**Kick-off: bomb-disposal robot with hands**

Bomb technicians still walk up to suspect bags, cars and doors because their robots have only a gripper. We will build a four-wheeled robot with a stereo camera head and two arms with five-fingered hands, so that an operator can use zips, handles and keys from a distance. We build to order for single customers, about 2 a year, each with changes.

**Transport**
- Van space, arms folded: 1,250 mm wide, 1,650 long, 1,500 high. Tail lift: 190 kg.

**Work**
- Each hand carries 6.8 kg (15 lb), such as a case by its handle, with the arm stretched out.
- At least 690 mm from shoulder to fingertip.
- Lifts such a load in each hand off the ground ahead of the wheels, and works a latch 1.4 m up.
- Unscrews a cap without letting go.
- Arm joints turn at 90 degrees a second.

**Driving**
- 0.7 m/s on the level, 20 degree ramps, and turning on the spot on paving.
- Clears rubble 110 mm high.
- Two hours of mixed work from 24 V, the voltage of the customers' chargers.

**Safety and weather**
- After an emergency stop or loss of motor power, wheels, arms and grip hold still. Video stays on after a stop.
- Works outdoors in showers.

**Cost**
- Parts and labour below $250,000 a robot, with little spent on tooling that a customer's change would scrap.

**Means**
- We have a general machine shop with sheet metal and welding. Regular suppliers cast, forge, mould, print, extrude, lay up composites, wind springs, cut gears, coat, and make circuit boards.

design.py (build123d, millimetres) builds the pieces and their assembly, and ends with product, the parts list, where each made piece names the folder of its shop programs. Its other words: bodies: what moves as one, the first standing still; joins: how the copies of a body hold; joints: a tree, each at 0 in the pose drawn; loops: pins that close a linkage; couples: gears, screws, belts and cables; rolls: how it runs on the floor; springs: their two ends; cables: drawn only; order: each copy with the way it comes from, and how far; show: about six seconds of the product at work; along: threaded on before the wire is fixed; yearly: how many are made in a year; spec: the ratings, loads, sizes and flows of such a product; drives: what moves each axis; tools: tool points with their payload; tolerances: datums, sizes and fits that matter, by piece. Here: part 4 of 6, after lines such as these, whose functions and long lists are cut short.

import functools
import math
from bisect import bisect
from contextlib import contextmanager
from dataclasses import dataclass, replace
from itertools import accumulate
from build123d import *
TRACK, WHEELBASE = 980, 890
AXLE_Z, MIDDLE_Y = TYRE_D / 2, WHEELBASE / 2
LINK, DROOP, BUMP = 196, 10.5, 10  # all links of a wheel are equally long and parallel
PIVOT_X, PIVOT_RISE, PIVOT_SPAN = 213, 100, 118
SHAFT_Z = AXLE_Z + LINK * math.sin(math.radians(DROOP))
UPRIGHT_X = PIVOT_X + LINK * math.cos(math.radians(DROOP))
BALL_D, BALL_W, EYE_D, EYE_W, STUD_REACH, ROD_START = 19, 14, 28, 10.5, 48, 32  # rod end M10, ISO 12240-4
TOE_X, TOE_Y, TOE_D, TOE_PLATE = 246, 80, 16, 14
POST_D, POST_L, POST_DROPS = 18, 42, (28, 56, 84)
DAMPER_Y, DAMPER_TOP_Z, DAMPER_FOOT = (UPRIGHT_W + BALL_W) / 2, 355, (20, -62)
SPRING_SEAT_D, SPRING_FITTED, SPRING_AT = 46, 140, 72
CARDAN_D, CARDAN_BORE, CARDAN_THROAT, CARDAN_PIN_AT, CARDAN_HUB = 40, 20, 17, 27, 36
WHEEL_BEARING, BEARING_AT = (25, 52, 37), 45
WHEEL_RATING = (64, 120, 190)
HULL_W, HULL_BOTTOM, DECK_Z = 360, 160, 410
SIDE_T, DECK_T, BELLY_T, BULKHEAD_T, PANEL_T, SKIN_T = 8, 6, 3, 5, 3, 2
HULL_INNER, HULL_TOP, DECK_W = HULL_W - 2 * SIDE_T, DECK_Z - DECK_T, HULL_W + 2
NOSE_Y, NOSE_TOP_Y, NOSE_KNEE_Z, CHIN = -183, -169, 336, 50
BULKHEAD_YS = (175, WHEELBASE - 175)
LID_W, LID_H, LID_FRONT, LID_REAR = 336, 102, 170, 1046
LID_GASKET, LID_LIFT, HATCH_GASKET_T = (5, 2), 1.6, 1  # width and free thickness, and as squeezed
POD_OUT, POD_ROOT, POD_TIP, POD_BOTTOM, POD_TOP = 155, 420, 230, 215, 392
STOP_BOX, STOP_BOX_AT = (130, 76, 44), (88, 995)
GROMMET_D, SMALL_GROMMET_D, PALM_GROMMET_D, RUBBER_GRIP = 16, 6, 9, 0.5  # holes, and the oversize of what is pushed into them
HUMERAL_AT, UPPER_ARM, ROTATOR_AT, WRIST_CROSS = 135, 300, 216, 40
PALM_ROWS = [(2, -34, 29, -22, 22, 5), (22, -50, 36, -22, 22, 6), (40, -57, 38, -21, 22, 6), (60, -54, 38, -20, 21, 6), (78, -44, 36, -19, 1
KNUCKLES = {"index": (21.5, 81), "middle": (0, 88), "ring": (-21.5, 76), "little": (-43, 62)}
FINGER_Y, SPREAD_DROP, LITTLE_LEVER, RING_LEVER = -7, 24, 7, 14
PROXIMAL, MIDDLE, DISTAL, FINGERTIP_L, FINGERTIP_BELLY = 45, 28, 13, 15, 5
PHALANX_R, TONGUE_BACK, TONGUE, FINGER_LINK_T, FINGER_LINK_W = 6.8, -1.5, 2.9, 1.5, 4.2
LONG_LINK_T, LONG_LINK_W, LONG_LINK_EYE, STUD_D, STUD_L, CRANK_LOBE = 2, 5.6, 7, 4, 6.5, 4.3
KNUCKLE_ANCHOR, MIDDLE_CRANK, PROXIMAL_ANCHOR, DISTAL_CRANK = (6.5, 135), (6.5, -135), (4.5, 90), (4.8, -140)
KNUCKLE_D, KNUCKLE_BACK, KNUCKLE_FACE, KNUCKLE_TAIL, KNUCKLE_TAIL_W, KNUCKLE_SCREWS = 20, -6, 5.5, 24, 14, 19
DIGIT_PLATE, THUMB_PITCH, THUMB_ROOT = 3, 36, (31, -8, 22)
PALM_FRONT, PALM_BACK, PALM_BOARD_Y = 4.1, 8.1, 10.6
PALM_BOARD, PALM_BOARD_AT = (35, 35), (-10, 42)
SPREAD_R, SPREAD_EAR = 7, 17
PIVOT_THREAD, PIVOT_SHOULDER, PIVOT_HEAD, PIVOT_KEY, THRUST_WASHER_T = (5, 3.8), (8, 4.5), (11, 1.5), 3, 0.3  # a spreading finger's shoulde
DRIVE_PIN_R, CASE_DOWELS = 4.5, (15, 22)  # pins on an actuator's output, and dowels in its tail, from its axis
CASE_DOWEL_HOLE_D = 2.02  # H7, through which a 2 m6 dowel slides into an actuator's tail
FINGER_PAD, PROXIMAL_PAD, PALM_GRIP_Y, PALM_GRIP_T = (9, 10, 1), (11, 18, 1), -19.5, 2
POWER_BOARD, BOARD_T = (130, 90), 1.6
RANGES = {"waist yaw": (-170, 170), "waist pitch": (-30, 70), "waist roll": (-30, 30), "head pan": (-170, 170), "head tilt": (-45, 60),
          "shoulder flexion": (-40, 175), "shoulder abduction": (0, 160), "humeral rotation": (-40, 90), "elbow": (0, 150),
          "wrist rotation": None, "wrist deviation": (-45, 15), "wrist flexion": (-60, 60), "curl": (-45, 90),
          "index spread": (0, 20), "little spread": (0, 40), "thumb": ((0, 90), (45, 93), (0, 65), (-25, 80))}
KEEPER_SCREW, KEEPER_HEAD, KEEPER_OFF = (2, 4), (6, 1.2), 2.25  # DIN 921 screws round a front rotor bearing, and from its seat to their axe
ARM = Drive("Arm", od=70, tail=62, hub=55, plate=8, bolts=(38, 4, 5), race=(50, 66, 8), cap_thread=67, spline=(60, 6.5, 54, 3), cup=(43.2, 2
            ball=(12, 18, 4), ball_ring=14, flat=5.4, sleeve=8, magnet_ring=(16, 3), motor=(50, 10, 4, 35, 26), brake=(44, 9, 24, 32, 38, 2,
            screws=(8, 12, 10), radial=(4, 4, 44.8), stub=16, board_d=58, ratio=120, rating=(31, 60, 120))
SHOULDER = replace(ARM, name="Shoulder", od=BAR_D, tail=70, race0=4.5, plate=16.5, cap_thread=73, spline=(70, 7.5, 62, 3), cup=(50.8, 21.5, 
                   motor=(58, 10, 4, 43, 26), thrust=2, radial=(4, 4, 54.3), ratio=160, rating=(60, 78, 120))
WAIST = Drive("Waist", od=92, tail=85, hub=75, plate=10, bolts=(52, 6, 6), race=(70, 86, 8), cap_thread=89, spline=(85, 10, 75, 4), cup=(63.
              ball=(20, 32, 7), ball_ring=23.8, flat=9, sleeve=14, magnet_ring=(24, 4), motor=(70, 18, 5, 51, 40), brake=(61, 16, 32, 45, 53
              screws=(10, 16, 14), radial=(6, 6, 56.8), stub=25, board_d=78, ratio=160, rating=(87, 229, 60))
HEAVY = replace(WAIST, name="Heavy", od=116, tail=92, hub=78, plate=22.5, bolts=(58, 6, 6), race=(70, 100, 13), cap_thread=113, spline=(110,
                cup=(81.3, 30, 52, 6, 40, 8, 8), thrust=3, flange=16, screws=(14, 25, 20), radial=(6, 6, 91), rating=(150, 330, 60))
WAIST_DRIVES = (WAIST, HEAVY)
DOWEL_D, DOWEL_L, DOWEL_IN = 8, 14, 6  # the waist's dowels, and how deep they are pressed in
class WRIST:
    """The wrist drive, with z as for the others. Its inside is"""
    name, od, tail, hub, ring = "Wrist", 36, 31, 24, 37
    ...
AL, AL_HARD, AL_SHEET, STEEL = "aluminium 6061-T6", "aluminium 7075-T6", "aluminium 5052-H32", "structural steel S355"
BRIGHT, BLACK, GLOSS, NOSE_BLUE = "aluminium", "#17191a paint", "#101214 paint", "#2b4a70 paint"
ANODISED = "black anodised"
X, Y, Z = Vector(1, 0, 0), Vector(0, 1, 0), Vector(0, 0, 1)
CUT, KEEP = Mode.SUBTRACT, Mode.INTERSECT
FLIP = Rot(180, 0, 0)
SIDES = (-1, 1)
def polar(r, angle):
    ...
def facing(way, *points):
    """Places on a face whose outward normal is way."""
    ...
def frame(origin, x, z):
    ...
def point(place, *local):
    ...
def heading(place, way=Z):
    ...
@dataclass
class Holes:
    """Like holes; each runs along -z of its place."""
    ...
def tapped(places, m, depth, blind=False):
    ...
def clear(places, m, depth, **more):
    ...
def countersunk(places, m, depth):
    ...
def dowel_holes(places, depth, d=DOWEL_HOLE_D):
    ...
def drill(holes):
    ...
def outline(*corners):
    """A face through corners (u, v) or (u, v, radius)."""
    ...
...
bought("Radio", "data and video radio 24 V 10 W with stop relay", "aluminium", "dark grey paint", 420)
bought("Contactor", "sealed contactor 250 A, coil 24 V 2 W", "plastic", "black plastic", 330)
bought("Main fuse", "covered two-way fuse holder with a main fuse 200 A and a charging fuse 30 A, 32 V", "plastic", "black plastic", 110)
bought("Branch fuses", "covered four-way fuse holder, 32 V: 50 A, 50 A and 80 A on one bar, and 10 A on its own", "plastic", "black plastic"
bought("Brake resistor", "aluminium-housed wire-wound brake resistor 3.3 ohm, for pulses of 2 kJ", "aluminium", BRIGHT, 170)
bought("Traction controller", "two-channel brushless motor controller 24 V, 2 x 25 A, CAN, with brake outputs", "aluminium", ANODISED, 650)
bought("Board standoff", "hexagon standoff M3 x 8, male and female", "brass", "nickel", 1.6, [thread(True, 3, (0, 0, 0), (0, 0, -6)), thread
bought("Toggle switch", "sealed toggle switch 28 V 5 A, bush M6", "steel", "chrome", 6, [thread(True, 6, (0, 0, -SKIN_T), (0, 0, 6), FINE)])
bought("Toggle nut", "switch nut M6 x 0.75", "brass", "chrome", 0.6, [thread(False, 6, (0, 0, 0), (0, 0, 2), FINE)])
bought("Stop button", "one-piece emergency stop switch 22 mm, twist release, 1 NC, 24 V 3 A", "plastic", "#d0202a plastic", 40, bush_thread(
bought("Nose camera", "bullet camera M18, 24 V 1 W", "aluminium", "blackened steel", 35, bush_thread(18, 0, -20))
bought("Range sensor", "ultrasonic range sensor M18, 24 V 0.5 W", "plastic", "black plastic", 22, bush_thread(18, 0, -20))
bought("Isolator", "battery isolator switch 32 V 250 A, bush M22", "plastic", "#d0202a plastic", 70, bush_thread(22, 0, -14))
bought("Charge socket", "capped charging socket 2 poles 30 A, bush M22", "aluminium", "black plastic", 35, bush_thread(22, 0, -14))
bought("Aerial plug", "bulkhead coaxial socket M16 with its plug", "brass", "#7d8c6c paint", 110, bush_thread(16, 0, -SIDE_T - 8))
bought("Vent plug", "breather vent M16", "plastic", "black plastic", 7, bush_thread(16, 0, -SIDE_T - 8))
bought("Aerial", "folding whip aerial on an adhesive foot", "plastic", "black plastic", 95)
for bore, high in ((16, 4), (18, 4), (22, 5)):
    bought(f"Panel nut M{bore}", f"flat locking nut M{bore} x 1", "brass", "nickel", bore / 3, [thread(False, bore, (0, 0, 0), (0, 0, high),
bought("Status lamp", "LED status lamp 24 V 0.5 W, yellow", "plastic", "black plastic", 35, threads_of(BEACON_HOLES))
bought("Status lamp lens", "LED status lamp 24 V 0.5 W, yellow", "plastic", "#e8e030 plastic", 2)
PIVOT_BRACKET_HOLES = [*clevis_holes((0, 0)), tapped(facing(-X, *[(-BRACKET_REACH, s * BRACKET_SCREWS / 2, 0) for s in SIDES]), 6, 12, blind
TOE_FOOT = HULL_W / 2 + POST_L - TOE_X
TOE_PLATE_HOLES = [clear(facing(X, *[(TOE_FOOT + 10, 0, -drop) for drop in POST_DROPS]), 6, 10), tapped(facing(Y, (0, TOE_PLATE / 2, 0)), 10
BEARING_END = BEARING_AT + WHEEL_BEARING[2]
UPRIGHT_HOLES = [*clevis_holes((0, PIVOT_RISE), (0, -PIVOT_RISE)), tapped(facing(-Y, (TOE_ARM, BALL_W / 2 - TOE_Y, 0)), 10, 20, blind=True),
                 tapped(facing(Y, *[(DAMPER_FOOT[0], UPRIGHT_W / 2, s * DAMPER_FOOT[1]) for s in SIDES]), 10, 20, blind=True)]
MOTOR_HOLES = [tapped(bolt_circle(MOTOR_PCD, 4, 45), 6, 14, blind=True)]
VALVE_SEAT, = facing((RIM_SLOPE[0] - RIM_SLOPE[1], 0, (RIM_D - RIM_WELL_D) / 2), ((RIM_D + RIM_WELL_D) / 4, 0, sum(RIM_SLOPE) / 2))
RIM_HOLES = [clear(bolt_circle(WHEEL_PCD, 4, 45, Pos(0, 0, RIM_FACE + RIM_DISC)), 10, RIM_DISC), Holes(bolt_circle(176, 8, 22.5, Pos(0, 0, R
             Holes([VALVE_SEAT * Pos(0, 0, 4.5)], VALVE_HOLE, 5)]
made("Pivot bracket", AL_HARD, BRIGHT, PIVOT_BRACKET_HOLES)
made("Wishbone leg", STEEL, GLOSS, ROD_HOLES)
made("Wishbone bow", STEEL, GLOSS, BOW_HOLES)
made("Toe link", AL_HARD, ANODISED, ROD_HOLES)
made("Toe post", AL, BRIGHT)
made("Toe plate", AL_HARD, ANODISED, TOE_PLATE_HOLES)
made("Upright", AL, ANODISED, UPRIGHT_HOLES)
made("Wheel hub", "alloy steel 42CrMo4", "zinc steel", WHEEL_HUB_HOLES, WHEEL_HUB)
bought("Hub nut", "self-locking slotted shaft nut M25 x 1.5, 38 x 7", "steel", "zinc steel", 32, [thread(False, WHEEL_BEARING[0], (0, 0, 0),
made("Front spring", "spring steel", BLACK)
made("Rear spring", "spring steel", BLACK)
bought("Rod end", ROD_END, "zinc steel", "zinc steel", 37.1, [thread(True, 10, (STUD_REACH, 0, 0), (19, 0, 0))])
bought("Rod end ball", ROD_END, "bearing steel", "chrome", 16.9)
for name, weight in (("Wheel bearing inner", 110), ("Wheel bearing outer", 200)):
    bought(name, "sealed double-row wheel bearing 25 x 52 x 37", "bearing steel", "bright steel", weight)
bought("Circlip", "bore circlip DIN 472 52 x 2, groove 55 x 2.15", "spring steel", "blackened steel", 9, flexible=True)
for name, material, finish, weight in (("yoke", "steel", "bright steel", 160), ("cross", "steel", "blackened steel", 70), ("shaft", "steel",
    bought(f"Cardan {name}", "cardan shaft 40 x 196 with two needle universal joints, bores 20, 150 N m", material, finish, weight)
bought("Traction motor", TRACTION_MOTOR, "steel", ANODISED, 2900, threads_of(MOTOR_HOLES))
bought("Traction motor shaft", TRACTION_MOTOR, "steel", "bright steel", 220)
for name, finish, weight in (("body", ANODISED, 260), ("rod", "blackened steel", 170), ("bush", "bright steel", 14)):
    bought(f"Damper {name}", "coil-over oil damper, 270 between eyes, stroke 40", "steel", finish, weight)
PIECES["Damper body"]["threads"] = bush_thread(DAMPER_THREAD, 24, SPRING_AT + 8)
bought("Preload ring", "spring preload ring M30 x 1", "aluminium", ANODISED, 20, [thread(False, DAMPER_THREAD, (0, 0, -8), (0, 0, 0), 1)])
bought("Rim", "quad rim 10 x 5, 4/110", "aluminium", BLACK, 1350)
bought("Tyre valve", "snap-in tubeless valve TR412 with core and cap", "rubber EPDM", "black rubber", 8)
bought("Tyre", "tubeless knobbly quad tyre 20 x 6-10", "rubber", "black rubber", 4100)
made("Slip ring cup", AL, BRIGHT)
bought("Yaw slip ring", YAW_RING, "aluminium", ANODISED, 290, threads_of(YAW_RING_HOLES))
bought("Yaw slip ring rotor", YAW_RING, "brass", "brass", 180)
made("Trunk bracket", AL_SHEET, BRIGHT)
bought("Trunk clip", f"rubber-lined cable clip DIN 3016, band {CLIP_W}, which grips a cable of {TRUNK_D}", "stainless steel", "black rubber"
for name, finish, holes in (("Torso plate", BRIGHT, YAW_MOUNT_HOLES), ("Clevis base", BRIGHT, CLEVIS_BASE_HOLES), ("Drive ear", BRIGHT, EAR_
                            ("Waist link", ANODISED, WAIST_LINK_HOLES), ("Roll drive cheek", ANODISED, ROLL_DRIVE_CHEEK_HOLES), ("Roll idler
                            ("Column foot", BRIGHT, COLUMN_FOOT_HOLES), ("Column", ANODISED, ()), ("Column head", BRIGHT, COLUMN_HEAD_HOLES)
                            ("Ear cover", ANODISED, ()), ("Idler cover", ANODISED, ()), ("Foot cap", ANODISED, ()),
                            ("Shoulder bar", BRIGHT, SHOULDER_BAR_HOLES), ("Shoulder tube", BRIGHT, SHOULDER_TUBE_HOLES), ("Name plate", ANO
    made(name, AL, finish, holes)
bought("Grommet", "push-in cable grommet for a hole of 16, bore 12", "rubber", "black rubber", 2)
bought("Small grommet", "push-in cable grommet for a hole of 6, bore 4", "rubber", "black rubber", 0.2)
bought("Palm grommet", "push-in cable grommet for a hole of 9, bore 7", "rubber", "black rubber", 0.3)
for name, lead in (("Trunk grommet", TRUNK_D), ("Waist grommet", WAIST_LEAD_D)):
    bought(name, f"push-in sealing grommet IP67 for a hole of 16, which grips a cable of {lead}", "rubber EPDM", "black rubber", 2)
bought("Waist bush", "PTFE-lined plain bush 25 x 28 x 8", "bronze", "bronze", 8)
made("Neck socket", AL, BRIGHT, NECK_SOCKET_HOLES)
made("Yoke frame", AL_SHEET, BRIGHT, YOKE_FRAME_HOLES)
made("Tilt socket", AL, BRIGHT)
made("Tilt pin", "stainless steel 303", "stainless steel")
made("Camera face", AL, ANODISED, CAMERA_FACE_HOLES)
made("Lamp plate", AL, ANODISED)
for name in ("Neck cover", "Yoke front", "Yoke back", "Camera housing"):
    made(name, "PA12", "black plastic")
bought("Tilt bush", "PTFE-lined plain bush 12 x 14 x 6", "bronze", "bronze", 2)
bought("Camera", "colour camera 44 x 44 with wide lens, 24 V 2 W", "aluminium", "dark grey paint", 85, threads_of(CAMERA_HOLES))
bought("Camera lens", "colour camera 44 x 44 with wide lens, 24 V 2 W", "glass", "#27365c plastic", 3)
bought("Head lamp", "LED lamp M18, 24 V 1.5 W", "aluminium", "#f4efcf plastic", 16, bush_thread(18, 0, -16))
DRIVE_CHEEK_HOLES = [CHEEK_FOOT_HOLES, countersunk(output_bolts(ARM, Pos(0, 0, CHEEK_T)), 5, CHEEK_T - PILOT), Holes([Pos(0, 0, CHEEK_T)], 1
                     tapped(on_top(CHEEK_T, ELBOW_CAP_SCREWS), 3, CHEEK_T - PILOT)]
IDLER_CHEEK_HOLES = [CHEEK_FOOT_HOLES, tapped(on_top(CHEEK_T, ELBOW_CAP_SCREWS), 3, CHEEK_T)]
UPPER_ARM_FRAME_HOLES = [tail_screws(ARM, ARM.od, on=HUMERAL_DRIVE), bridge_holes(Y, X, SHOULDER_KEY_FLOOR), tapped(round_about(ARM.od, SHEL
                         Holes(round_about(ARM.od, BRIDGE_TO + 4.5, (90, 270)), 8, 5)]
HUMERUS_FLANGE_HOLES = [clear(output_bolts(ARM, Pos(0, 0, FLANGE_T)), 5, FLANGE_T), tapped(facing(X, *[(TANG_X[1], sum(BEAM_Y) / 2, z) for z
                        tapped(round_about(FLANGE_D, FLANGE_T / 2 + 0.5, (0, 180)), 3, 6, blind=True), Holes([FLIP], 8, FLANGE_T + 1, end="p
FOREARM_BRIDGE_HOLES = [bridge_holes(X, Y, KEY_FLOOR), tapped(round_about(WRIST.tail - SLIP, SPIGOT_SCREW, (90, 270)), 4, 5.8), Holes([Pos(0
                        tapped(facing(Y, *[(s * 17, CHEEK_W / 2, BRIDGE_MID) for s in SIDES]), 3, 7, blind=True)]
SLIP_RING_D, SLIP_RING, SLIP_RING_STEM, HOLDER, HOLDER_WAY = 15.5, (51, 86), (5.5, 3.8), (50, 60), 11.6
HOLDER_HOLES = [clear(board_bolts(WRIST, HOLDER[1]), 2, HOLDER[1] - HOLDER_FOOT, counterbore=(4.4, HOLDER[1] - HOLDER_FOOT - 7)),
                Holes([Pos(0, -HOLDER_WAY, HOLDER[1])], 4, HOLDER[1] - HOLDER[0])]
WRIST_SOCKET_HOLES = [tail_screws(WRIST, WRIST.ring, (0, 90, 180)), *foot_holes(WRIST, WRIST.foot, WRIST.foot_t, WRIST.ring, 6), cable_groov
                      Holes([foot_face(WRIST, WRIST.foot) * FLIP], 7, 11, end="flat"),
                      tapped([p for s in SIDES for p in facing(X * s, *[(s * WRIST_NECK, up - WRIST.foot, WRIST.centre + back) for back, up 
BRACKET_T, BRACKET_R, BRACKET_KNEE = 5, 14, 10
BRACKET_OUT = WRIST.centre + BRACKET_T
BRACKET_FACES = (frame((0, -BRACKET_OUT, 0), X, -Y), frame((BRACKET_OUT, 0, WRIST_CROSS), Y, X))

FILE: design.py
WRIST_BRACKET_HOLES = [*[countersunk(output_bolts(WRIST, face), 3, BRACKET_T) for face in BRACKET_FACES], Holes(list(BRACKET_FACES), SMALL_GROMMET_D, BRACKET_T)]


def make_wrist_bracket():
    low, high = WRIST_CROSS / 2 - BRACKET_KNEE, WRIST_CROSS / 2 + BRACKET_KNEE
    arm = belt((0, 0, BRACKET_R), (WRIST.centre - 0.5, low, 0), (BRACKET_OUT, low, 0), (BRACKET_OUT, high, 0), (WRIST.centre - 0.5, high, 0))
    with BuildPart() as bracket:
        pad(arm, "y", -BRACKET_OUT, -WRIST.centre)
        pad(Pos(0, WRIST_CROSS) * Rot(0, 0, 180) * arm, "x", WRIST.centre, BRACKET_OUT)
        drill(WRIST_BRACKET_HOLES)
    return bracket.part


for name, finish, holes in (("Shoulder socket", BRIGHT, ()), ("Drive cheek", ANODISED, DRIVE_CHEEK_HOLES), ("Idler cheek", ANODISED, IDLER_CHEEK_HOLES), ("Upper arm frame", ANODISED, UPPER_ARM_FRAME_HOLES),
                            ("Humerus flange", BRIGHT, HUMERUS_FLANGE_HOLES), ("Elbow socket", ANODISED, ()), ("Forearm bridge", ANODISED, FOREARM_BRIDGE_HOLES),
                            ("Forearm tube", BRIGHT, ()), ("Wrist socket", ANODISED, WRIST_SOCKET_HOLES), ("Wrist bracket", ANODISED, ())):
    made(name, AL_HARD, finish, holes)
for name in ("drive housing", "bearing cap"):
    PIECES[f"Elbow {name}"] = {**PIECES[f"Arm {name}"], "finish": ANODISED}
for name in ("Upper arm shell", "Humerus shell", "Forearm shell", "Wrist cuff", "Elbow cap"):
    made(name, "PA12", GLOSS)
made("Slip ring holder", "PA12", "black plastic")
for name, material, weight in (("Slip ring", "plastic", 9), ("Slip ring rotor", "brass", 7)):
    bought(name, "capsule slip ring 15.5 x 35, two poles of 16 A on eight rings each and two signal rings, with rotor leads and a keyed socket", material, "black plastic", weight)
bought("Arm bush", "PTFE-lined plain bush 16 x 18 x 5", "bronze", "bronze", 2)

# ---------------------------------------------------------------- hands
# A finger's pieces have x along their joint and z along the finger; it bends toward -y.

DIGIT_OUT = KNUCKLE_FACE + DIGIT_PLATE
MIDDLE_X = (KNUCKLE_BACK, TONGUE_BACK - 0.1, TONGUE + FINGER_LINK_T + 0.2, 7)  # faces of the middle phalanx's two cheeks
PROXIMAL_BODY, MIDDLE_WEB, MIDDLE_THROAT, DISTAL_NECK = (11.5, 34), 5, 9, 8
COVER_X, COVER_Y, THUMB_COVER_Y, COVER_SCREW_AT, LINK_ROOM = 9.6, 8.8, 9.2, 27, 7.4
PAD_AT = {"proximal": (0, -COVER_Y, 23.5), "middle": (0.5, -COVER_Y, 15.5), "thumb": (0.5, -THUMB_COVER_Y, 19 - THUMB_PITCH)}


def crank(pin, turn=0):
    """The y and z of a link's pin, with its piece turned toward the palm."""
    z, y = polar(pin[0], pin[1] + turn)
    return -y, z


LONG_LINK = math.hypot(crank(MIDDLE_CRANK)[0] - crank(KNUCKLE_ANCHOR)[0], PROXIMAL + crank(MIDDLE_CRANK)[1] - crank(KNUCKLE_ANCHOR)[1])
SHORT_LINK = math.hypot(crank(DISTAL_CRANK)[0] - crank(PROXIMAL_ANCHOR)[0], MIDDLE + crank(DISTAL_CRANK)[1] - crank(PROXIMAL_ANCHOR)[1])
SPREAD_LINK = math.hypot(KNUCKLES["ring"][0] - KNUCKLES["little"][0], KNUCKLES["ring"][1] - RING_LEVER - KNUCKLES["little"][1] + LITTLE_LEVER)


def output_screws(x):
    return facing(X, *[(x, 0, s * 4) for s in SIDES])


def case_screws(x, z=0, way=X):
    return facing(way, *[(x, s * 3.5, z - KNUCKLE_SCREWS) for s in SIDES])


def drive_pins(x):
    """They and the case's dowels carry an actuator's torque; the screws only clamp."""
    return facing(X, *[(x, s * DRIVE_PIN_R, 0) for s in SIDES])


def case_dowels(x, way=X):
    return facing(way, *[(x, 0, -back) for back in CASE_DOWELS])


ACTUATOR_CASE_HOLES = [tapped(case_screws(KNUCKLE_FACE), 2.5, KNUCKLE_FACE - KNUCKLE_BACK), Holes(case_dowels(KNUCKLE_FACE), 1.98, KNUCKLE_FACE - KNUCKLE_BACK)]
ACTUATOR_OUTPUT_HOLES = [tapped(output_screws(KNUCKLE_FACE), 2.5, 6)]


def actuator_case():
    boss(KNUCKLE_D, "x", KNUCKLE_BACK, KNUCKLE_FACE - 0.5)
    block(KNUCKLE_BACK, KNUCKLE_FACE - 0.5, -KNUCKLE_TAIL_W / 2, KNUCKLE_TAIL_W / 2, -KNUCKLE_TAIL, 0)
    block(0, KNUCKLE_FACE, -KNUCKLE_TAIL_W / 2, KNUCKLE_TAIL_W / 2, -KNUCKLE_TAIL, -12)
    boss(15.1, "x", -0.55, KNUCKLE_FACE, mode=CUT)
    boss(17.1, "x", -0.55, 2.05, mode=CUT)
    drill(ACTUATOR_CASE_HOLES)

def make_knuckle_actuator():
    with BuildPart() as case:
        actuator_case()
        boss(STUD_D - 0.02, "x", KNUCKLE_BACK, TONGUE_BACK, crank(KNUCKLE_ANCHOR), CUT)
    return case.part


def make_knuckle_actuator_output():
    with BuildPart() as drum:
        boss(15, "x", -0.5, KNUCKLE_FACE)
        boss(17, "x", -0.5, 2)
        for s in SIDES:
            boss(1.98, "x", KNUCKLE_FACE, DIGIT_OUT - 0.2, (s * DRIVE_PIN_R, 0))
        drill(ACTUATOR_OUTPUT_HOLES)
    return drum.part


def make_thumb_actuator():
    with BuildPart() as case:
        actuator_case()
    return case.part


def make_thumb_actuator_output():
    return make_knuckle_actuator_output()


BASE_WEB = (KNUCKLE_TAIL_W / 2, PALM_FRONT - 0.1 - FINGER_Y)
PIVOT_DEPTH = PALM_BACK - FINGER_Y - BASE_WEB[1]
PIVOT_TOP = PIVOT_SHOULDER[1] + PIVOT_HEAD[1] - PIVOT_DEPTH


def make_spread_actuator():
    with BuildPart() as case:
        pad(belt((0, 0, SPREAD_R), (SPREAD_EAR, 0, 3.2)), "z", 0, 2.5)
        pad(belt((0, 0, SPREAD_R), (9, 0, 4.5)), "z", 2.5, 8)
        boss(PIVOT_HEAD[0] + 0.6, "z", 0, PIVOT_TOP + 0.2, mode=CUT)
        boss(4.1, "z", 0, 3, mode=CUT)
        boss(9.1, "z", 2.95, 6.05, mode=CUT)
        boss(2.7, "z", 0, 2.5, (SPREAD_EAR, 0), CUT)
    return case.part


def make_spread_actuator_shaft():
    """Its hexagon slides in the socket of the pivot screw, and takes none of the grip's load."""
    with BuildPart() as shaft:
        revolve(Turned(PIVOT_TOP + 0.1, [(4, 3), (9, 6)], edge=0.2).sketch(), Axis.Z)
        pad(hexagon(PIVOT_KEY - 0.02), "z", PIVOT_TOP - 2.7, PIVOT_TOP + 0.1)
    return shaft.part


FINGER_BASE_HOLES = [clear(case_screws(DIGIT_OUT), 2.5, DIGIT_PLATE), tapped(facing(Y, (0, BASE_WEB[1], -SPREAD_DROP)), PIVOT_THREAD[0], 4),
                     dowel_holes(facing(Y, *[(0, BASE_WEB[1], -SPREAD_DROP - lever) for lever in (LITTLE_LEVER, RING_LEVER)]), 4, 1.98), dowel_holes(case_dowels(DIGIT_OUT), DIGIT_PLATE, CASE_DOWEL_HOLE_D)]


def make_finger_base():
    end = -SPREAD_DROP - RING_LEVER - 3
    with BuildPart() as base:
        pad(outline((KNUCKLE_BACK, -13), (KNUCKLE_BACK, -KNUCKLE_TAIL - 1, 3), (-2.5, end, 2), (2.5, end, 2), (DIGIT_OUT, -KNUCKLE_TAIL), (DIGIT_OUT, -13)), "y", *BASE_WEB)
        block(KNUCKLE_FACE, DIGIT_OUT, -KNUCKLE_TAIL_W / 2, BASE_WEB[0], -KNUCKLE_TAIL, -13)
        drill(FINGER_BASE_HOLES)
    return base.part


def tongue_holes(z, pin):
    """The joint's running bore, and the seat in which the grooved half of a link pin grips."""
    y, up = crank(pin)
    return [Holes(facing(X, (TONGUE, 0, z)), 3.03, TONGUE - TONGUE_BACK, ream=True), Holes(facing(X, (TONGUE, y, z + up)), 2, TONGUE - TONGUE_BACK, ream=True)]


DIGIT_OUTPUT_HOLES = clear(output_screws(DIGIT_OUT), 2.5, DIGIT_PLATE)
DRIVE_PIN_HOLES = dowel_holes(drive_pins(DIGIT_OUT), DIGIT_PLATE, 2)
PROXIMAL_PHALANX_HOLES = [DIGIT_OUTPUT_HOLES, DRIVE_PIN_HOLES, *tongue_holes(PROXIMAL, PROXIMAL_ANCHOR), tapped(facing(X, (6, 0, COVER_SCREW_AT)), 2.5, 5, blind=True)]
PROXIMAL_COVER_HOLES = clear(facing(X, (COVER_X, 0, COVER_SCREW_AT)), 2.5, 4, counterbore=(5.2, 1.6))


def make_proximal_phalanx():
    with BuildPart() as phalanx:
        pad(belt((0, 0, PHALANX_R), (0, PROXIMAL, PHALANX_R)), "x", -KNUCKLE_FACE, DIGIT_OUT)
        pad(outline((DIGIT_OUT, -8), (DIGIT_OUT, 17), (6, 17), (6, PROXIMAL_BODY[1]), (TONGUE, PROXIMAL_BODY[1]), (TONGUE, 55), (TONGUE_BACK, 55), (TONGUE_BACK, PROXIMAL_BODY[1]),
                    (-KNUCKLE_FACE, PROXIMAL_BODY[1]), (-KNUCKLE_FACE, PROXIMAL_BODY[0]), (KNUCKLE_FACE, PROXIMAL_BODY[0]), (KNUCKLE_FACE, -8)), "y", -8, 8, KEEP)
        drill(PROXIMAL_PHALANX_HOLES)
    return phalanx.part


MIDDLE_PHALANX_HOLES = [Holes(facing(-X, (MIDDLE_X[0], 0, 0), (MIDDLE_X[0], 0, MIDDLE)), 2.98, MIDDLE_X[3] - MIDDLE_X[0], ream=True),
                        Holes(facing(-X, (MIDDLE_X[0], *crank(MIDDLE_CRANK))), STUD_D - 0.02, MIDDLE_X[1] - MIDDLE_X[0], ream=True)]


def make_middle_phalanx():
    with BuildPart() as phalanx:
        pad(belt((0, 0, PHALANX_R), (0, MIDDLE, PHALANX_R)), "x", MIDDLE_X[0], MIDDLE_X[3])
        pad(outline((-8, -8), (8, -8), (8, MIDDLE_THROAT), (MIDDLE_WEB, MIDDLE_THROAT), (MIDDLE_WEB, MIDDLE - MIDDLE_THROAT), (8, MIDDLE - MIDDLE_THROAT),
                    (8, MIDDLE + 8), (-8, MIDDLE + 8)), "x", *MIDDLE_X[1:3], CUT)
        pad(belt((0, 0, PHALANX_R), (*crank(MIDDLE_CRANK), CRANK_LOBE)), "x", *MIDDLE_X[:2])
        fillet(phalanx.edges().filter_by(Axis.X).sort_by_distance((MIDDLE_X[0], PHALANX_R, 1))[0], 2 * PHALANX_R)
        drill(MIDDLE_PHALANX_HOLES)
    return phalanx.part


DISTAL_PHALANX_HOLES = tongue_holes(0, DISTAL_CRANK)
PEG_D, PEG_L, THUMB_END = 6, 7, 16
FINGERTIP_SOCKET = (PEG_D + 0.2, PEG_L + 0.5)


def make_distal_phalanx():
    with BuildPart() as phalanx:
        pad(belt((0, 0, PHALANX_R), (PHALANX_R, DISTAL_NECK, 0), (-PHALANX_R, DISTAL_NECK, 0)), "x", TONGUE_BACK, TONGUE)
        pad(centred(15, 2 * PHALANX_R, 3.5), "z", DISTAL_NECK, DISTAL)
        boss(PEG_D, "z", DISTAL, DISTAL + PEG_L)
        drill(DISTAL_PHALANX_HOLES)
    return phalanx.part


THUMB_PHALANX_HOLES = [DIGIT_OUTPUT_HOLES, DRIVE_PIN_HOLES]


def make_thumb_phalanx():
    with BuildPart() as phalanx:
        pad(belt((0, 0, PHALANX_R), (PHALANX_R, PROXIMAL_BODY[0], 0), (-PHALANX_R, PROXIMAL_BODY[0], 0)), "x", KNUCKLE_FACE, DIGIT_OUT)
        pad(outline((-7.5, -PHALANX_R, 3.5), (DIGIT_OUT, -PHALANX_R), (DIGIT_OUT, PHALANX_R), (-7.5, PHALANX_R, 3.5)), "z", PROXIMAL_BODY[0], THUMB_END)
        boss(PEG_D, "z", THUMB_END, THUMB_END + PEG_L)
        drill(THUMB_PHALANX_HOLES)
    return phalanx.part


def make_fingertip():
    with BuildPart() as tip:
        lathe((0, 0), (7.8, 0), (8.4, FINGERTIP_BELLY, 12), (7.2, FINGERTIP_L, 6.8), (0, FINGERTIP_L))
        boss(FINGERTIP_SOCKET[0], "z", 0, FINGERTIP_SOCKET[1], mode=CUT)
    return tip.part


def make_proximal_cover():
    with BuildPart() as cover:
        pad(centred(2 * COVER_X, 2 * COVER_Y, 2.2), "z", PROXIMAL_BODY[0] + 2, PROXIMAL_BODY[1])
        block(KNUCKLE_BACK + 0.4, 6.1, -PHALANX_R - 0.1, PHALANX_R + 0.1, 0, PROXIMAL, CUT)
        block(KNUCKLE_BACK - LONG_LINK_T - 0.3, 0, -LINK_ROOM, LINK_ROOM, 0, PROXIMAL, CUT)  # the long link is threaded through here, and swings in it
        block(0, 10, -PHALANX_R - 0.1, PHALANX_R + 0.1, 0, 17, CUT)
        drill([PROXIMAL_COVER_HOLES])
    return cover.part


def make_middle_cover():
    with BuildPart() as cover:
        pad(outline((-8, -COVER_Y, 4), (9, -COVER_Y, 4), (9, PHALANX_R, 1), (-8, PHALANX_R, 1)), "z", 9.5, 21)
        block(MIDDLE_X[0] - 0.1, MIDDLE_X[3] + 0.1, -PHALANX_R, 8, 0, MIDDLE, CUT)
    return cover.part


def make_thumb_cover():
    with BuildPart() as cover:
        pad(outline((-8.5, -THUMB_COVER_Y, 4.5), (DIGIT_OUT, -THUMB_COVER_Y, 1), (DIGIT_OUT, THUMB_COVER_Y, 1), (-8.5, THUMB_COVER_Y, 4.5)), "z", 12.5, 25.5)
        block(KNUCKLE_BACK, 10, -KNUCKLE_TAIL_W / 2 - 0.1, KNUCKLE_TAIL_W / 2 + 0.1, 0, THUMB_PITCH, CUT)
    return cover.part


def make_finger_pad():
    return flat_piece(centred(*FINGER_PAD[:2], 2), FINGER_PAD[2])


def make_proximal_pad():
    return flat_piece(centred(*PROXIMAL_PAD[:2], 2), PROXIMAL_PAD[2])


def link_holes(length, t=FINGER_LINK_T, pin=2):
    return [Holes(on_top(t, [(0, 0), (length, 0)]), pin + 0.03, t, ream=True)]


def finger_link(length):
    return flat_piece(belt((0, 0, FINGER_LINK_W / 2), (length, 0, FINGER_LINK_W / 2)), FINGER_LINK_T, link_holes(length))


def make_long_link():
    with BuildPart() as link:
        with BuildSketch() as bone:
            add(rectangle(0, LONG_LINK, -LONG_LINK_W / 2, LONG_LINK_W / 2))
            with Locations((0, 0), (LONG_LINK, 0)):
                Circle(LONG_LINK_EYE / 2)
            fillet(bone.vertices().filter_by(lambda v: abs(v.Y) > 1), LONG_LINK_EYE)
        extrude(amount=LONG_LINK_T)
        drill(link_holes(LONG_LINK, LONG_LINK_T, STUD_D))
    return link.part


def make_short_link():
    return finger_link(SHORT_LINK)


def make_spread_link():
    return finger_link(SPREAD_LINK)


THUMB_LINK_HOLES = [clear(on_top(DIGIT_PLATE, spots), 2.5, DIGIT_PLATE) for spots in ([(0, -4), (0, 4)], [(s * 3.5, THUMB_PITCH - KNUCKLE_SCREWS) for s in SIDES])]
THUMB_LINK_HOLES += [dowel_holes(on_top(DIGIT_PLATE, [(s * DRIVE_PIN_R, 0) for s in SIDES]), DIGIT_PLATE, 2),
                     dowel_holes(on_top(DIGIT_PLATE, [(0, THUMB_PITCH - back) for back in CASE_DOWELS]), DIGIT_PLATE, CASE_DOWEL_HOLE_D)]


def make_thumb_link():
    half, end = KNUCKLE_TAIL_W / 2, THUMB_PITCH - 12
    return flat_piece(belt((0, 0, half), (half - 2, end - 2, 2), (2 - half, end - 2, 2)), DIGIT_PLATE, THUMB_LINK_HOLES)


ROOT_SLOT = (KNUCKLE_FACE - KNUCKLE_BACK) / 2
ROOT_HALF = ROOT_SLOT + DIGIT_PLATE
THUMB_ROOT_HOLES = [clear(facing(-Z, *[(s * 4, 0, -DIGIT_PLATE) for s in SIDES]), 2.5, DIGIT_PLATE),
                    *[clear(facing(Y * side, *[(THUMB_PITCH - KNUCKLE_SCREWS, side * ROOT_HALF, KNUCKLE_TAIL_W / 2 + s * 3.5) for s in SIDES]), 2.5, DIGIT_PLATE) for side in SIDES],
                    dowel_holes(facing(-Z, *[(0, s * DRIVE_PIN_R, -DIGIT_PLATE) for s in SIDES]), DIGIT_PLATE, 2),
                    *[dowel_holes(facing(Y * side, *[(THUMB_PITCH - back, side * ROOT_HALF, KNUCKLE_TAIL_W / 2) for back in CASE_DOWELS]), DIGIT_PLATE, CASE_DOWEL_HOLE_D) for side in SIDES]]


def make_thumb_root():
    with BuildPart() as root:
        pad(belt((0, 0, ROOT_HALF), (KNUCKLE_TAIL, -ROOT_HALF, 0), (KNUCKLE_TAIL, ROOT_HALF, 0)), "z", -DIGIT_PLATE, 0)
        for s in SIDES:
            block(THUMB_PITCH - KNUCKLE_TAIL, KNUCKLE_TAIL, s * ROOT_SLOT, s * ROOT_HALF, 0, KNUCKLE_TAIL_W)
        drill(THUMB_ROOT_HOLES)
    return root.part


FLEXION_DRIVE = frame((WRIST.centre, 0, 0), -Y, -X)  # its y points along the fingers
PALM_T, PALM_HEEL, HEEL_END = PALM_BACK - PALM_FRONT, 20, WRIST.centre - WRIST.back - 0.5
PALM_LEAD, PALM_WAY_D = (WRIST.centre - WRIST.room + 2.4, 12.7), 9  # ways of the leads from the wrist and to the fingers
SPREAD_EAR_ANGLES = {"index": -105, "little": -55}
THUMB_LUG, THUMB_LUG_T, PALM_EDGE = THUMB_ROOT[2] + KNUCKLE_FACE - KNUCKLE_BACK, 5, 18.5
BACK_COVER_SCREWS, PALM_PAD_SCREWS = [(9.5, 65), (-33, 49), (12, 25)], [(-11, 25), (1, 25)]
BACK_DISHES, DISH_FLOOR = ((20, PALM_BOARD_AT), (8, (12, 42))), 20.5  # the round recesses in the back of the hand


def spread_pivot(finger):
    return KNUCKLES[finger][0], KNUCKLES[finger][1] - SPREAD_DROP


def on_palm(y, spots):
    return facing(Y, *[(x, y, z) for x, z in spots])


PALM_BOARD_POSTS = [(PALM_BOARD_AT[0] + u, PALM_BOARD_AT[1] + v) for u, v in ((-13.5, 0), (13.5, 0))]
PALM_FRAME_HOLES = [tail_screws(WRIST, WRIST.ring, (0, 180, 270), FLEXION_DRIVE),
                    clear(on_top(THUMB_LUG + THUMB_LUG_T, [(THUMB_ROOT[0] - KNUCKLE_SCREWS, THUMB_ROOT[1] + s * 3.5) for s in SIDES]), 2.5, THUMB_LUG_T),
                    Holes(on_palm(PALM_BACK, map(spread_pivot, ("index", "ring", "little"))), PIVOT_SHOULDER[0] + 0.03, PALM_T, ream=True),
                    clear(on_palm(PALM_BACK, [spread_pivot("middle")]), PIVOT_THREAD[0], PALM_T),
                    dowel_holes(on_top(THUMB_LUG + THUMB_LUG_T, [(THUMB_ROOT[0] - back, THUMB_ROOT[1]) for back in CASE_DOWELS]), THUMB_LUG_T, CASE_DOWEL_HOLE_D),
                    Holes(on_palm(PALM_BACK, [(0, spread_pivot("middle")[1] - RING_LEVER)]), 2, PALM_T, ream=True),
                    tapped(on_palm(PALM_BACK, BACK_COVER_SCREWS + PALM_PAD_SCREWS
                                   + [tuple(map(sum, zip(spread_pivot(f), polar(SPREAD_EAR, a)))) for f, a in SPREAD_EAR_ANGLES.items()]), 2.5, PALM_T),
                    tapped(on_palm(PALM_BOARD_Y, PALM_BOARD_POSTS), 2, PALM_BOARD_Y - PALM_FRONT),
                    Holes([Pos(*PALM_LEAD, PALM_HEEL)], 4, 15, end="flat"), Holes(on_palm(PALM_BACK, [PALM_BOARD_AT]), PALM_GROMMET_D, PALM_T)]


def make_right_palm_frame():
    with BuildPart() as palm:
        pad(belt((0, 0, WRIST.ring / 2), (15, PALM_HEEL, 0), (-6, PALM_HEEL, 0)), "x", WRIST.centre - WRIST.back, 0)
        pad(outline((-38, PALM_HEEL, 3), (PALM_EDGE, PALM_HEEL, 2), (PALM_EDGE, 35, 6), (30, 46, 6), (30, 63, 5), (8, 71, 6), (-8, 71, 6), (-31, 57, 6), (-50, 43, 5), (-50, 32, 5)), "y", PALM_FRONT, PALM_BACK)
        block(7, PALM_EDGE, -15, PALM_FRONT, THUMB_LUG, THUMB_LUG + THUMB_LUG_T)
        for at in PALM_BOARD_POSTS:
            boss(5, "y", PALM_BACK, PALM_BOARD_Y, at)
        boss(WRIST.tail, "x", WRIST.centre - WRIST.room, 0, mode=CUT)
        drill(PALM_FRAME_HOLES)
    return palm.part


def make_left_palm_frame():
    return mirrored(make_right_palm_frame())


def make_palm_board():
    return flat_piece(centred(*PALM_BOARD), BOARD_T, [Holes(on_top(BOARD_T, [(x - PALM_BOARD_AT[0], 0) for x, _ in PALM_BOARD_POSTS]), 2.2, BOARD_T),
                                                      Holes([Pos(0, 0, BOARD_T)], PALM_WAY_D, BOARD_T)])


@functools.cache
def palm_skin():
    """The palm's outer body, cut back from the knuckles, the flexion drive and the wrist bracket."""
    with BuildPart() as skin:
        loft(sculpted(PALM_ROWS))
        pad(outline((-62, 6), (45, 6), (45, 62), (30, 68, 8), (12, 69, 6), (9, 75, 4), (-10, 75, 4), (-13, 63, 4), (-31, 61, 4), (-36, 49, 4), (-62, 42)), "y", -30, 30, KEEP)
        boss(WRIST.ring + 1, "x", HEEL_END, 45, mode=CUT)
        block(WRIST.centre - 8, 45, -30, 30, 0, 19, CUT)
    return skin.part


PALM_PAD_HOLES = clear(facing(-Y, *[(x, -24, z) for x, z in PALM_PAD_SCREWS]), 2.5, 24 + PALM_FRONT, counterbore=(5.2, 24))
BACK_COVER_HOLES = clear(on_palm(24, BACK_COVER_SCREWS), 2.5, 24 - PALM_BACK, counterbore=(5.2, 7.6))


@functools.cache
def make_right_palm_pad():
    with BuildPart() as cover:
        add(palm_skin())
        block(-70, 50, PALM_FRONT, 30, 0, 90, CUT)
        with BuildPart(mode=CUT):
            pad(outline((HEEL_END, 0), (21, 0), (21, 30), (35, 38), (35, 90), (-70, 90), (-70, 35), (-52, 33), (-47, 20), (HEEL_END, 14)), "y", -15.7, 5)
            for at in PALM_PAD_SCREWS:
                boss(8, "y", -16, 5, at, CUT)
        block(19.5, 45, -30, 5, 0, 41, CUT)  # the thumb swings here
        pad(palm_grip(0.3), "y", -30, PALM_GRIP_Y, CUT)
        drill([PALM_PAD_HOLES])
    return cover.part


def palm_grip(play=0):
    return outline((-42 - play, 30 - play, 4), (17 + play, 30 - play, 4), (17 + play, 64 + play, 4), (-8, 64 + play, 6), (-42 - play, 44 + play, 4))


def make_palm_grip():
    return flat_piece(palm_grip(), PALM_GRIP_T)


def make_left_palm_pad():
    return mirrored(make_right_palm_pad())


@functools.cache
def make_right_hand_back():
    with BuildPart() as cover:
        add(palm_skin())
        block(-70, 50, -30, PALM_FRONT + 0.3, 0, 90, CUT)
        room = [(HEEL_END, 0), (21, 0), (21, 30), (31, 44), (31, 63.5)], [(-51, 41), (-51, 31), (-39, 19), (HEEL_END, 14)]
        pad(outline(*room[0], (31, 90), (-51, 90), *room[1]), "y", 0, PALM_BACK, CUT)
        with BuildPart(mode=CUT):
            pad(outline(*room[0], (22, 66), (8, 66), (5, 69.5), (-7, 69.5), (-12, 60), (-28, 60), (-34, 46.5), (-43, 45.4), (-47, 44.3), *room[1]), "y", 0, 16.8)
            for at in BACK_COVER_SCREWS:
                boss(8, "y", PALM_BACK, 17, at, CUT)
        block(HEEL_END, 1, 0, 17.8, 0, 12, CUT)
        for d, at in BACK_DISHES:
            boss(d, "y", DISH_FLOOR, 30, at, CUT)
        drill([BACK_COVER_HOLES])
    return cover.part


def make_left_hand_back():
    return mirrored(make_right_hand_back())


made("Finger base", AL_HARD, ANODISED, FINGER_BASE_HOLES)
for name in ("Proximal phalanx", "Middle phalanx", "Thumb phalanx"):
    made(name, AL_HARD, ANODISED)
for name in ("Distal phalanx", "Thumb root", "Right palm frame", "Left palm frame"):
    made(name, AL_HARD, BRIGHT)
for name in ("Long link", "Short link", "Spread link"):
    made(name, "stainless spring steel 301", "stainless steel")
made("Thumb link", AL_HARD, ANODISED)
for name in ("Fingertip", "Finger pad", "Proximal pad", "Palm grip"):
    made(name, "rubber NBR", "black rubber")
for name in ("Proximal cover", "Middle cover", "Thumb cover", "Right palm pad", "Left palm pad", "Right hand back", "Left hand back"):
    made(name, "PA12", "black plastic")
made("Palm board", "FR4", "green plastic")
# Their speeds are those without load; at the rated torque they run half as fast.
for name, sold_as, finish in (("Knuckle actuator", "brushless finger actuator 20 mm with cycloidal gears, no-back clutch and coated RS-485 controller, 24 V 8 W, 2.7 N m at 1 A, holds 10 N m", "bright steel"),
                              ("Thumb actuator", "brushless thumb actuator 20 mm with cycloidal gears, no-back clutch and coated RS-485 controller, 24 V 8 W, 4.7 N m at 1.3 A, holds 10 N m", "blackened steel")):
    bought(name, sold_as, "steel", finish, 24, threads_of(ACTUATOR_CASE_HOLES))
    bought(f"{name} output", sold_as, "steel", "bright steel", 7, threads_of(ACTUATOR_OUTPUT_HOLES))
for name, weight in (("Spread actuator", 11), ("Spread actuator shaft", 2)):
    bought(name, "brushless actuator 14 mm with planetary gears, hexagon shaft and coated RS-485 controller, 24 V 3 W, 1 N m at 0.2 A", "steel", "bright steel", weight)

# ---------------------------------------------------------------- how it goes together

PLACES, BODIES, STEPS = {}, {"hull": []}, [[]]
JOINS, JOINTS, LOOPS, COUPLES, DRIVES, SPRINGS, CABLES, TOOLS, WHEELS, MOTORS = ([] for _ in range(10))
AT = {}  # each drive's coordinates


def copy(piece, body, place):
    PLACES.setdefault(piece, []).append(place)
    BODIES.setdefault(body, []).append(latest(piece))
    return latest(piece)


def latest(piece):
    return f"{piece}-{len(PLACES[piece])}"


def step(names, way=None, travel=60, via=None):
    """via: further straight moves of the way out."""
    entry = {"put": list(names)}
    if way is not None and any("put" in s for s in STEPS[-1]):
        entry |= {"path": [list(move) for move in (Vector(*way) * travel, *via)]} if via else {"from": list(way), "travel": travel}
    STEPS[-1].append(entry)
    return names


def put(piece, body, place, way=Z, travel=60, **joined):
    """One copy, which comes from way (in its own coordinates); press=copy, glue=copy and so on join it."""
    name, = step([copy(piece, body, place)], heading(place, way), travel)
    for how, others in joined.items():
        JOINS.extend([name, other, how] for other in ([others] if isinstance(others, str) else others))
    return name


@contextmanager
def group(name, way, travel=150, via=None):
    """What is built aside, and then comes from way."""
    STEPS.append([])
    yield
    steps = STEPS.pop()
    STEPS[-1].append({"group": name, "steps": steps})
    step(["@" + name], way, travel, via)

def screws(kind, m, length, body, place, seats, black=False, via=None):
    """Machine screws, like the drives' ring threads, go in with medium-strength thread locker."""
    size = f"{m}x{length}"
    piece = f"{kind} screw {'' if kind == 'Tapping' else 'M'}{size}{' black' * black}"
    PIECES[piece] = {"bought": SCREWS[kind] + size, **({"finish": "blackened steel"} if black else {})}
    ways = {}
    for seat in seats.seats() if isinstance(seats, Holes) else seats:
        ways.setdefault(tuple(round(v, 6) for v in heading(place * seat)), []).append(copy(piece, body, place * seat))
    for way, names in ways.items():
        step(names, way, length + 2, via)


def dowels(body, place, seats, into):
    for seat in seats:
        put("Waist dowel", body, place * seat * Pos(0, 0, -DOWEL_IN), Z, DOWEL_L, press=into)


def hinge(name, on, moves, place, axis=Z, span=None, now=0, kind="hinge"):
    JOINTS.append({"name": name, "type": kind, "on": on, "moves": moves, "at": list(place.position), "axis": list(heading(place, axis)),
                   **({"range": [span[0] - now, span[1] - now]} if span else {})})


def loop(a, b, place, axis):
    LOOPS.append({"between": [a, b], "at": list(place.position), "axis": list(heading(place, axis))})


def driven(joint, fixed, moving, rating, brake=False):
    DRIVES.append({"joint": joint, "by": [fixed, moving], "rated": rating[0], "peak": rating[1], "speed": rating[2], "brake": brake})


def bearing(piece, inner_body, outer_body, place, way, travel=80):
    return step([copy(f"{piece} inner", inner_body, place), copy(f"{piece} outer", outer_body, place)], heading(place, way), travel)


def pressed(*pairs):
    JOINS.extend([a, b, "press"] for a, b in pairs)


def bonded(*pairs):
    """With retaining compound, on a flat and against a shoulder."""
    JOINS.extend([a, b, "glue"] for a, b in pairs)


def motor_of(d):
    """The drive whose rotor shaft, brake and board d has, and where that drive's origin then lies in d."""
    kin = WAIST if d is HEAVY else ARM if d is SHOULDER else d
    return kin, Pos(0, 0, d.board - kin.board)


def build_drive(d, joint, on, moves, at, axis, now=0, carried=False, look=None, bush=True):
    """A drive, built aside and plugged in tail first. The joint turns about axis (in the drive's coordinates); carried: the housing rides on the moving link."""
    case, out = (moves, on) if carried else (on, moves)
    kin, shift = motor_of(d)
    spin, n, k, look, rear = f"{joint} rotor", d.name, kin.name, look or d.name, at * shift
    motor, wound, slewing = (n, at, k) if d is SHOULDER else (k, rear, n)  # whose motor it has and where, and whose output bearing
    sense, span = axis.Z * (-1 if carried else 1), RANGES[joint.removeprefix("right ").removeprefix("left ")]
    face, up = at * Rot(0, 0, sense * now), lambda z: at * Pos(0, 0, z)
    AT[joint] = at
    MOTORS.append((kin, case, rear))
    with group(f"{joint} drive", heading(at, -Z), (d.back if span else SLIP_RING[1]) + 10):
        housing = put(f"{look} drive housing", case, at)
        if d is WRIST:
            inner, outer = bearing("Wrist rotor bearing", spin, case, up(d.rear_ball), Z)
            coils = put("Wrist stator", case, at, -Z, glue=housing)
            with group(spin, heading(at, -Z), 60):
                shaft = put("Wrist rotor shaft", spin, at)
                magnets = put("Wrist rotor", spin, at, glue=shaft)
            _, output, wave = step([copy("Wrist reducer case", case, at), copy("Wrist reducer output", out, face), copy("Wrist reducer input", spin, at)], heading(at, -Z))
            screws("Countersunk", 3, 8, case, at, WRIST_HOUSING_HOLES[0])
            put("Wrist cable sleeve", out, face, -Z, glue=output)
            pressed((inner, shaft), (outer, housing))
            bonded((wave, shaft))
        else:
            if d is HEAVY:
                dowels(case, at, tail_dowels(), housing)
            front = bearing(f"{k} rotor bearing", spin, case, up(d.front_ball), Z)
            step([copy("Keeper screw", case, at * seat) for seat in keeper_bolts(d)], heading(at), KEEPER_SCREW[1] + 2)
            coils = put(f"{motor} stator", case, wound, Z, 80, glue=housing)
            with group(spin, heading(at), 100):
                shaft = put(f"{k} rotor shaft", spin, rear)
                magnets = put(f"{motor} rotor", spin, wound, glue=shaft)
                back = bearing(f"{k} rotor bearing", spin, case, up(d.rear_ball), Z)
            put(f"{k} wave washer", case, up(d.rear_ball + d.ball[2]))
            put(f"{motor} end shield", case, wound)
            screws("Countersunk", 3, d.screws[0], case, at, housing_holes(d)[2])
            put(f"{n} circular spline", case, at, -Z)
            screws("Cap", d.spline[3], d.screws[1], case, at, spline_bolts(d, d.spline0))
            wave = put(f"{n} wave generator", spin, at, -Z)
            bonded((wave, shaft))
            if d.thrust:
                put(f"{n} thrust ring", case, at, -Z)
            with group(f"{joint} output", heading(at, -Z), 140):
                hub = put(f"{n} output hub", out, face)
                if d in WAIST_DRIVES:
                    dowels(out, face, output_dowels(d), hub)
                race = bearing(f"{slewing} output bearing", out, case, up(d.race0), Z)
                put(f"{k} bearing nut", out, face * Pos(0, 0, d.race1 - kin.race1))
                output = put(f"{n} flexspline", out, face)
                screws("Cap", d.cup[5], d.screws[2], out, face, cup_bolts(d, Pos(0, 0, d.plate + d.cup[3])))
                put(f"{n} cable sleeve", out, face, Z, glue=hub)
            put(f"{look} bearing cap", case, at, -Z)
            pressed((front[0], shaft), (front[1], housing), (back[0], shaft), (race[0], hub))
            _, disc = step([copy(f"{k} brake", case, rear), copy(f"{k} brake disc", spin, rear)], heading(at))
            screws("Cap", *d.brake[5:], case, at, brake_holes(d))
            bonded((disc, shaft))
        put(f"{k} output magnet", out, face * Pos(0, 0, d.magnet), glue=latest(f"{n} cable sleeve"))
        board = put(f"{k} driver board", case, up(d.board))
        if span:
            screws(*(("Cap", 2, 5) if d is WRIST else ("Button", 2.5, 5)), case, at, board_bolts(d, d.board + BOARD_T))
            if bush:
                put(f"{k} cable bush", case, up(d.board), glue=board)
        else:
            with group(f"{joint} slip ring", heading(at), 20):
                holder = put("Slip ring holder", case, at)
                brushes, _ = step([copy("Slip ring", case, at), copy("Slip ring rotor", out, face)], heading(at), 30)
                bonded((brushes, holder))
            screws("Cap", 2, 12, case, at, HOLDER_HOLES[0])
    hinge(joint, on, moves, up(5), axis, span, now)
    hinge(spin, case, spin, up(d.rear_ball + 1))
    COUPLES.append({"follows": spin, "drive": joint, "ratio": -sense * d.ratio, "between": [wave, output], "unit": True})
    driven(joint, coils, magnets, d.rating, d is not WRIST)


def panel_part(piece, bore, body, place, panel):
    put(piece, body, place)
    put(f"Panel nut M{bore}", body, place * Pos(0, 0, -panel) * FLIP, Z, 45)


def build_hull():
    """The hull is TIG welded and then coated; decks and end panels are bedded on it in non-setting sealant."""
    belly = put("Belly pan", "hull", Pos())
    sides = {s: put("Hull side", "hull", frame((s * EDGE_X - SIDE_T / 2, 0, 0), Y, X), Z * s, weld=belly) for s in SIDES}
    for y in BULKHEAD_YS:
        put("Bulkhead", "hull", frame((0, y + BULKHEAD_T / 2, FLOOR_Z), X, -Y), Y, 260, weld=[belly, *sides.values()])
    walls = {}
    for s, pod in PODS.items():
        floor = put("Pod floor", "hull", pod * Pos(0, 0, POD_BOTTOM), X, weld=sides[s])
        walls[s] = put("Pod wall", "hull", pod, X, 200, weld=[floor, sides[s]])
        put("Pod roof", "hull", pod * Pos(0, 0, POD_TOP - BULKHEAD_T), Z, weld=[walls[s], sides[s]])
    for s, piece in ((-1, "Aerial plug"), (1, "Vent plug")):
        panel_part(piece, 16, "hull", facing(X * s, (s * HULL_W / 2, *PLUG_AT))[0], SIDE_T)
        for way in POD_WAYS:
            put("Pod grommet", "hull", facing(X * -s, (s * HULL_INNER / 2, *way))[0], Z, 20, press=sides[s])
    for pod in PODS.values():
        seat = pod * Pos(CONTROLLER_X, 0, POD_BOTTOM + BULKHEAD_T)
        put("Traction controller", "hull", seat, Z, 200)
        screws("Cap", 4, 8, "hull", seat, on_top(3, CONTROLLER_SCREWS))
        put("Hatch gasket", "hull", pod * Pos(0, 0, POD_TOP))
        put("Pod hatch", "hull", pod * Pos(0, 0, POD_TOP + HATCH_GASKET_T))
        screws("Button", 4, 8, "hull", pod * Pos(0, 0, POD_TOP + HATCH_GASKET_T), POD_HATCH_HOLES[0])
    put("Aerial", "hull", Pos(*AERIAL_AT), -X, 200, glue=walls[-1])


PODS = {s: Pos(s * HULL_W / 2, MIDDLE_Y) * Rot(0, 0, 90 - 90 * s) for s in SIDES}
ALONG_X = Rot(0, 90, 0)


def rod_end(body, ball_body, place):
    """Its stud points along +x of place."""
    put("Jam nut", body, place * Pos(ROD_START - 5, 0, 0) * ALONG_X, -Z, 10)
    step([copy("Rod end", body, place), copy("Rod end ball", ball_body, place)], heading(place, -X), 30)

def build_corner(name, side, y):
    corner = Pos(0, y) * Rot(0, 0, 90 - 90 * side)
    m = side if y == 0 else -side  # the way to the middle of the vehicle, along the corner's y
    hand, droop, about = Rot(90 - 90 * m, 0, 0), Rot(0, DROOP, 0), Rot(0, 0, 180)
    inner, outer = corner * Pos(PIVOT_X, 0, SHAFT_Z), corner * Pos(UPRIGHT_X, 0, AXLE_Z)
    upright, wheel, axle, shaft = (f"{name} {part}" for part in ("upright", "wheel", "drive", "cardan shaft"))
    outward = heading(corner, X)

    brackets = {(u, z): corner * Pos(PIVOT_X, m * u, z) * hand * Rot(180 * (u > 0), 0, 0) for u, z in BRACKET_SPOTS}
    for place in brackets.values():
        put("Pivot bracket", "hull", place, X)
        screws("Cap", 6, 18, "hull", place * Pos(-SIDE_T, 0, 0), PIVOT_BRACKET_HOLES[2], via=[outward * -40, Z * 260])
    mount = corner * Pos(HULL_INNER / 2, 0, SHAFT_Z) * ALONG_X
    motor = step([copy("Traction motor", "hull", mount), copy("Traction motor shaft", axle, mount)], -outward, 30, [heading(corner, Y) * (m * 60), Z * 200])
    screws("Button", 6, 20, "hull", mount * Pos(0, 0, SIDE_T), MOTOR_HOLES[0])

    along = inner * droop * ALONG_X
    yokes = step([copy("Cardan yoke", axle, inner * Rot(0, -90, 0)), copy("Cardan yoke", wheel, outer * ALONG_X), copy("Cardan cross", f"{name} inner cross", inner * ALONG_X),
                  copy("Cardan cross", f"{name} outer cross", outer * ALONG_X), copy("Cardan shaft", shaft, along), copy("Cardan boot", shaft, along)], outward)
    put("Cross pin", axle, inner * hand * facing(Y, (-CARDAN_PIN_AT, -16, 0))[0], -Z, 40, press=[motor[1], yokes[0]])

    top, foot = corner * Pos(PIVOT_X, m * DAMPER_Y, DAMPER_TOP_Z), outer * Pos(DAMPER_FOOT[0], m * DAMPER_Y, DAMPER_FOOT[1])
    stroke = (foot.position - top.position).normalized()
    strut = frame(top.position, heading(corner, Y).cross(stroke), stroke)
    tube, rod = f"{name} damper", f"{name} damper rod"
    with group(f"{name} strut", -Z, 32, [heading(corner, Y) * (m * 40), outward * 320]):
        step([copy("Damper body", tube, strut), copy("Damper rod", rod, strut), copy("Damper bush", "hull", top), copy("Damper bush", upright, foot)])
        spring = put("Front spring" if y == 0 else "Rear spring", tube, strut * Pos(0, 0, SPRING_AT), -Z, 240)
        put("Preload ring", tube, strut * Pos(0, 0, SPRING_AT), -Z, 100)
    screws("Cap", 10, 35, "hull", brackets[DAMPER_Y, DAMPER_TOP_Z], PIVOT_BRACKET_HOLES[0])
    with group(f"{name} hub", outward):
        carrier = put("Upright", upright, outer * hand)
        race = bearing("Wheel bearing", wheel, upright, outer * ALONG_X * Pos(0, 0, BEARING_AT), Z)
        put("Circlip", upright, outer * ALONG_X * Pos(0, 0, BEARING_END), Z, 20, snap=carrier)
        hub = put("Wheel hub", wheel, outer * ALONG_X, Z, 90, press=race[0])
        put("Hub nut", wheel, outer * ALONG_X * Pos(0, 0, BEARING_AT), -Z, 30)
        pressed((race[1], carrier))
    put("Cross pin", wheel, outer * hand * facing(Y, (CARDAN_PIN_AT, -16, 0))[0], Z, 60, press=[hub, yokes[1]])
    screws("Cap", 10, 30, upright, foot, facing(Y * m, (0, m * BALL_W / 2, 0)))
    SPRINGS.append({"copy": spring, "from": [tube, list(point(strut, 0, 0, SPRING_AT))], "to": [rod, list(point(strut, 0, 0, SPRING_AT + SPRING_FITTED))]})

    for level, rise in (("lower", -PIVOT_RISE), ("upper", PIVOT_RISE)):
        body, arm = f"{name} {level} wishbone", inner * Pos(0, 0, rise) * droop * hand
        with group(body, Z * (rise / PIVOT_RISE), 80):
            leg = put("Wishbone leg", body, arm * Pos(ROD_START, 0, 0) * ALONG_X)
            put("Wishbone bow", body, arm, Y, 20, weld=leg)
            rod_end(body, "hull", arm)
            rod_end(body, "hull", arm * Pos(0, PIVOT_SPAN))
            rod_end(body, upright, arm * Pos(LINK, 0) * about)
        for u in (0, PIVOT_SPAN):
            screws("Cap", 10, 35, "hull", brackets[u, SHAFT_Z + rise], PIVOT_BRACKET_HOLES[0])
        if rise < 0:
            hinge(f"{name} suspension", "hull", body, arm, -Y, (-BUMP, BUMP))
            hinge(upright, body, upright, arm * Pos(LINK, 0), Y)
        else:
            hinge(body, "hull", body, arm, Y)
            loop(body, upright, arm * Pos(LINK, 0), Y)
    screws("Cap", 10, 35, upright, outer * hand, UPRIGHT_HOLES[0])

    plate, toe, body = corner * Pos(TOE_X, -m * (TOE_Y + (BALL_W + TOE_PLATE) / 2), SHAFT_Z), corner * Pos(TOE_X, -m * TOE_Y, SHAFT_Z) * droop, f"{name} toe link"
    step([copy("Toe post", "hull", plate * Pos(TOE_FOOT - POST_L, 0, -drop) * ALONG_X) for drop in POST_DROPS], outward, 20)
    put("Toe plate", "hull", plate, X, 20)
    screws("Cap", 6, 60, "hull", plate, TOE_PLATE_HOLES[0])
    with group(body, Z, 30):
        put("Toe link", body, toe * Pos(ROD_START, 0, 0) * ALONG_X)
        rod_end(body, "hull", toe)
        rod_end(body, upright, toe * Pos(LINK, 0) * about)
    screws("Cap", 10, 25, "hull", toe, facing(Y * m, (0, m * BALL_W / 2, 0)))
    screws("Cap", 10, 30, upright, toe, facing(Y * -m, (LINK, -m * BALL_W / 2, 0)))

    centre = corner * Pos(TRACK / 2, 0, AXLE_Z) * ALONG_X
    with group(wheel, outward):
        rim = put("Rim", wheel, centre)
        put("Tyre valve", wheel, centre * VALVE_SEAT, -Z, 40, press=rim)
        WHEELS.append([wheel, put("Tyre", wheel, centre, Z, 170, press=rim)])  # its beads are levered over the flange and seated by the air
    screws("Cap", 10, 14, wheel, centre, RIM_HOLES[0])

    hinge(body, "hull", body, toe, Y)
    loop(body, upright, toe * Pos(LINK, 0), Y)
    hinge(tube, "hull", tube, top, Y)
    hinge(rod, tube, rod, strut * Pos(0, 0, 160), Z, kind="slide")
    loop(rod, upright, foot, Y)
    hinge(axle, "hull", axle, mount, Z * side)
    hinge(wheel, upright, wheel, outer * Pos(BEARING_AT + WHEEL_BEARING[2] / 2, 0, 0), X * side)
    hinge(f"{name} inner cross", axle, f"{name} inner cross", inner, Z)
    hinge(shaft, f"{name} inner cross", shaft, inner, Y)
    hinge(f"{name} outer cross", shaft, f"{name} outer cross", outer, Y)
    loop(f"{name} outer cross", wheel, outer, Z)
    driven(axle, *motor, WHEEL_RATING, True)
    AT[axle] = mount


NOSE = Pos(0, NOSE_Y, NOSE_KNEE_Z) * Rot(90 - NOSE_SLANT, 0, 0)
TAIL = Pos(0, WHEELBASE) * Rot(0, 0, 180) * NOSE
LID = Pos(0, LID_Y, DECK_Z + LID_LIFT)
STOP = Pos(*STOP_BOX_AT, DECK_Z + LID_LIFT + LID_H)
POWER = Pos(*POWER_BOARD_AT, DECK_Z + STANDOFF_H)
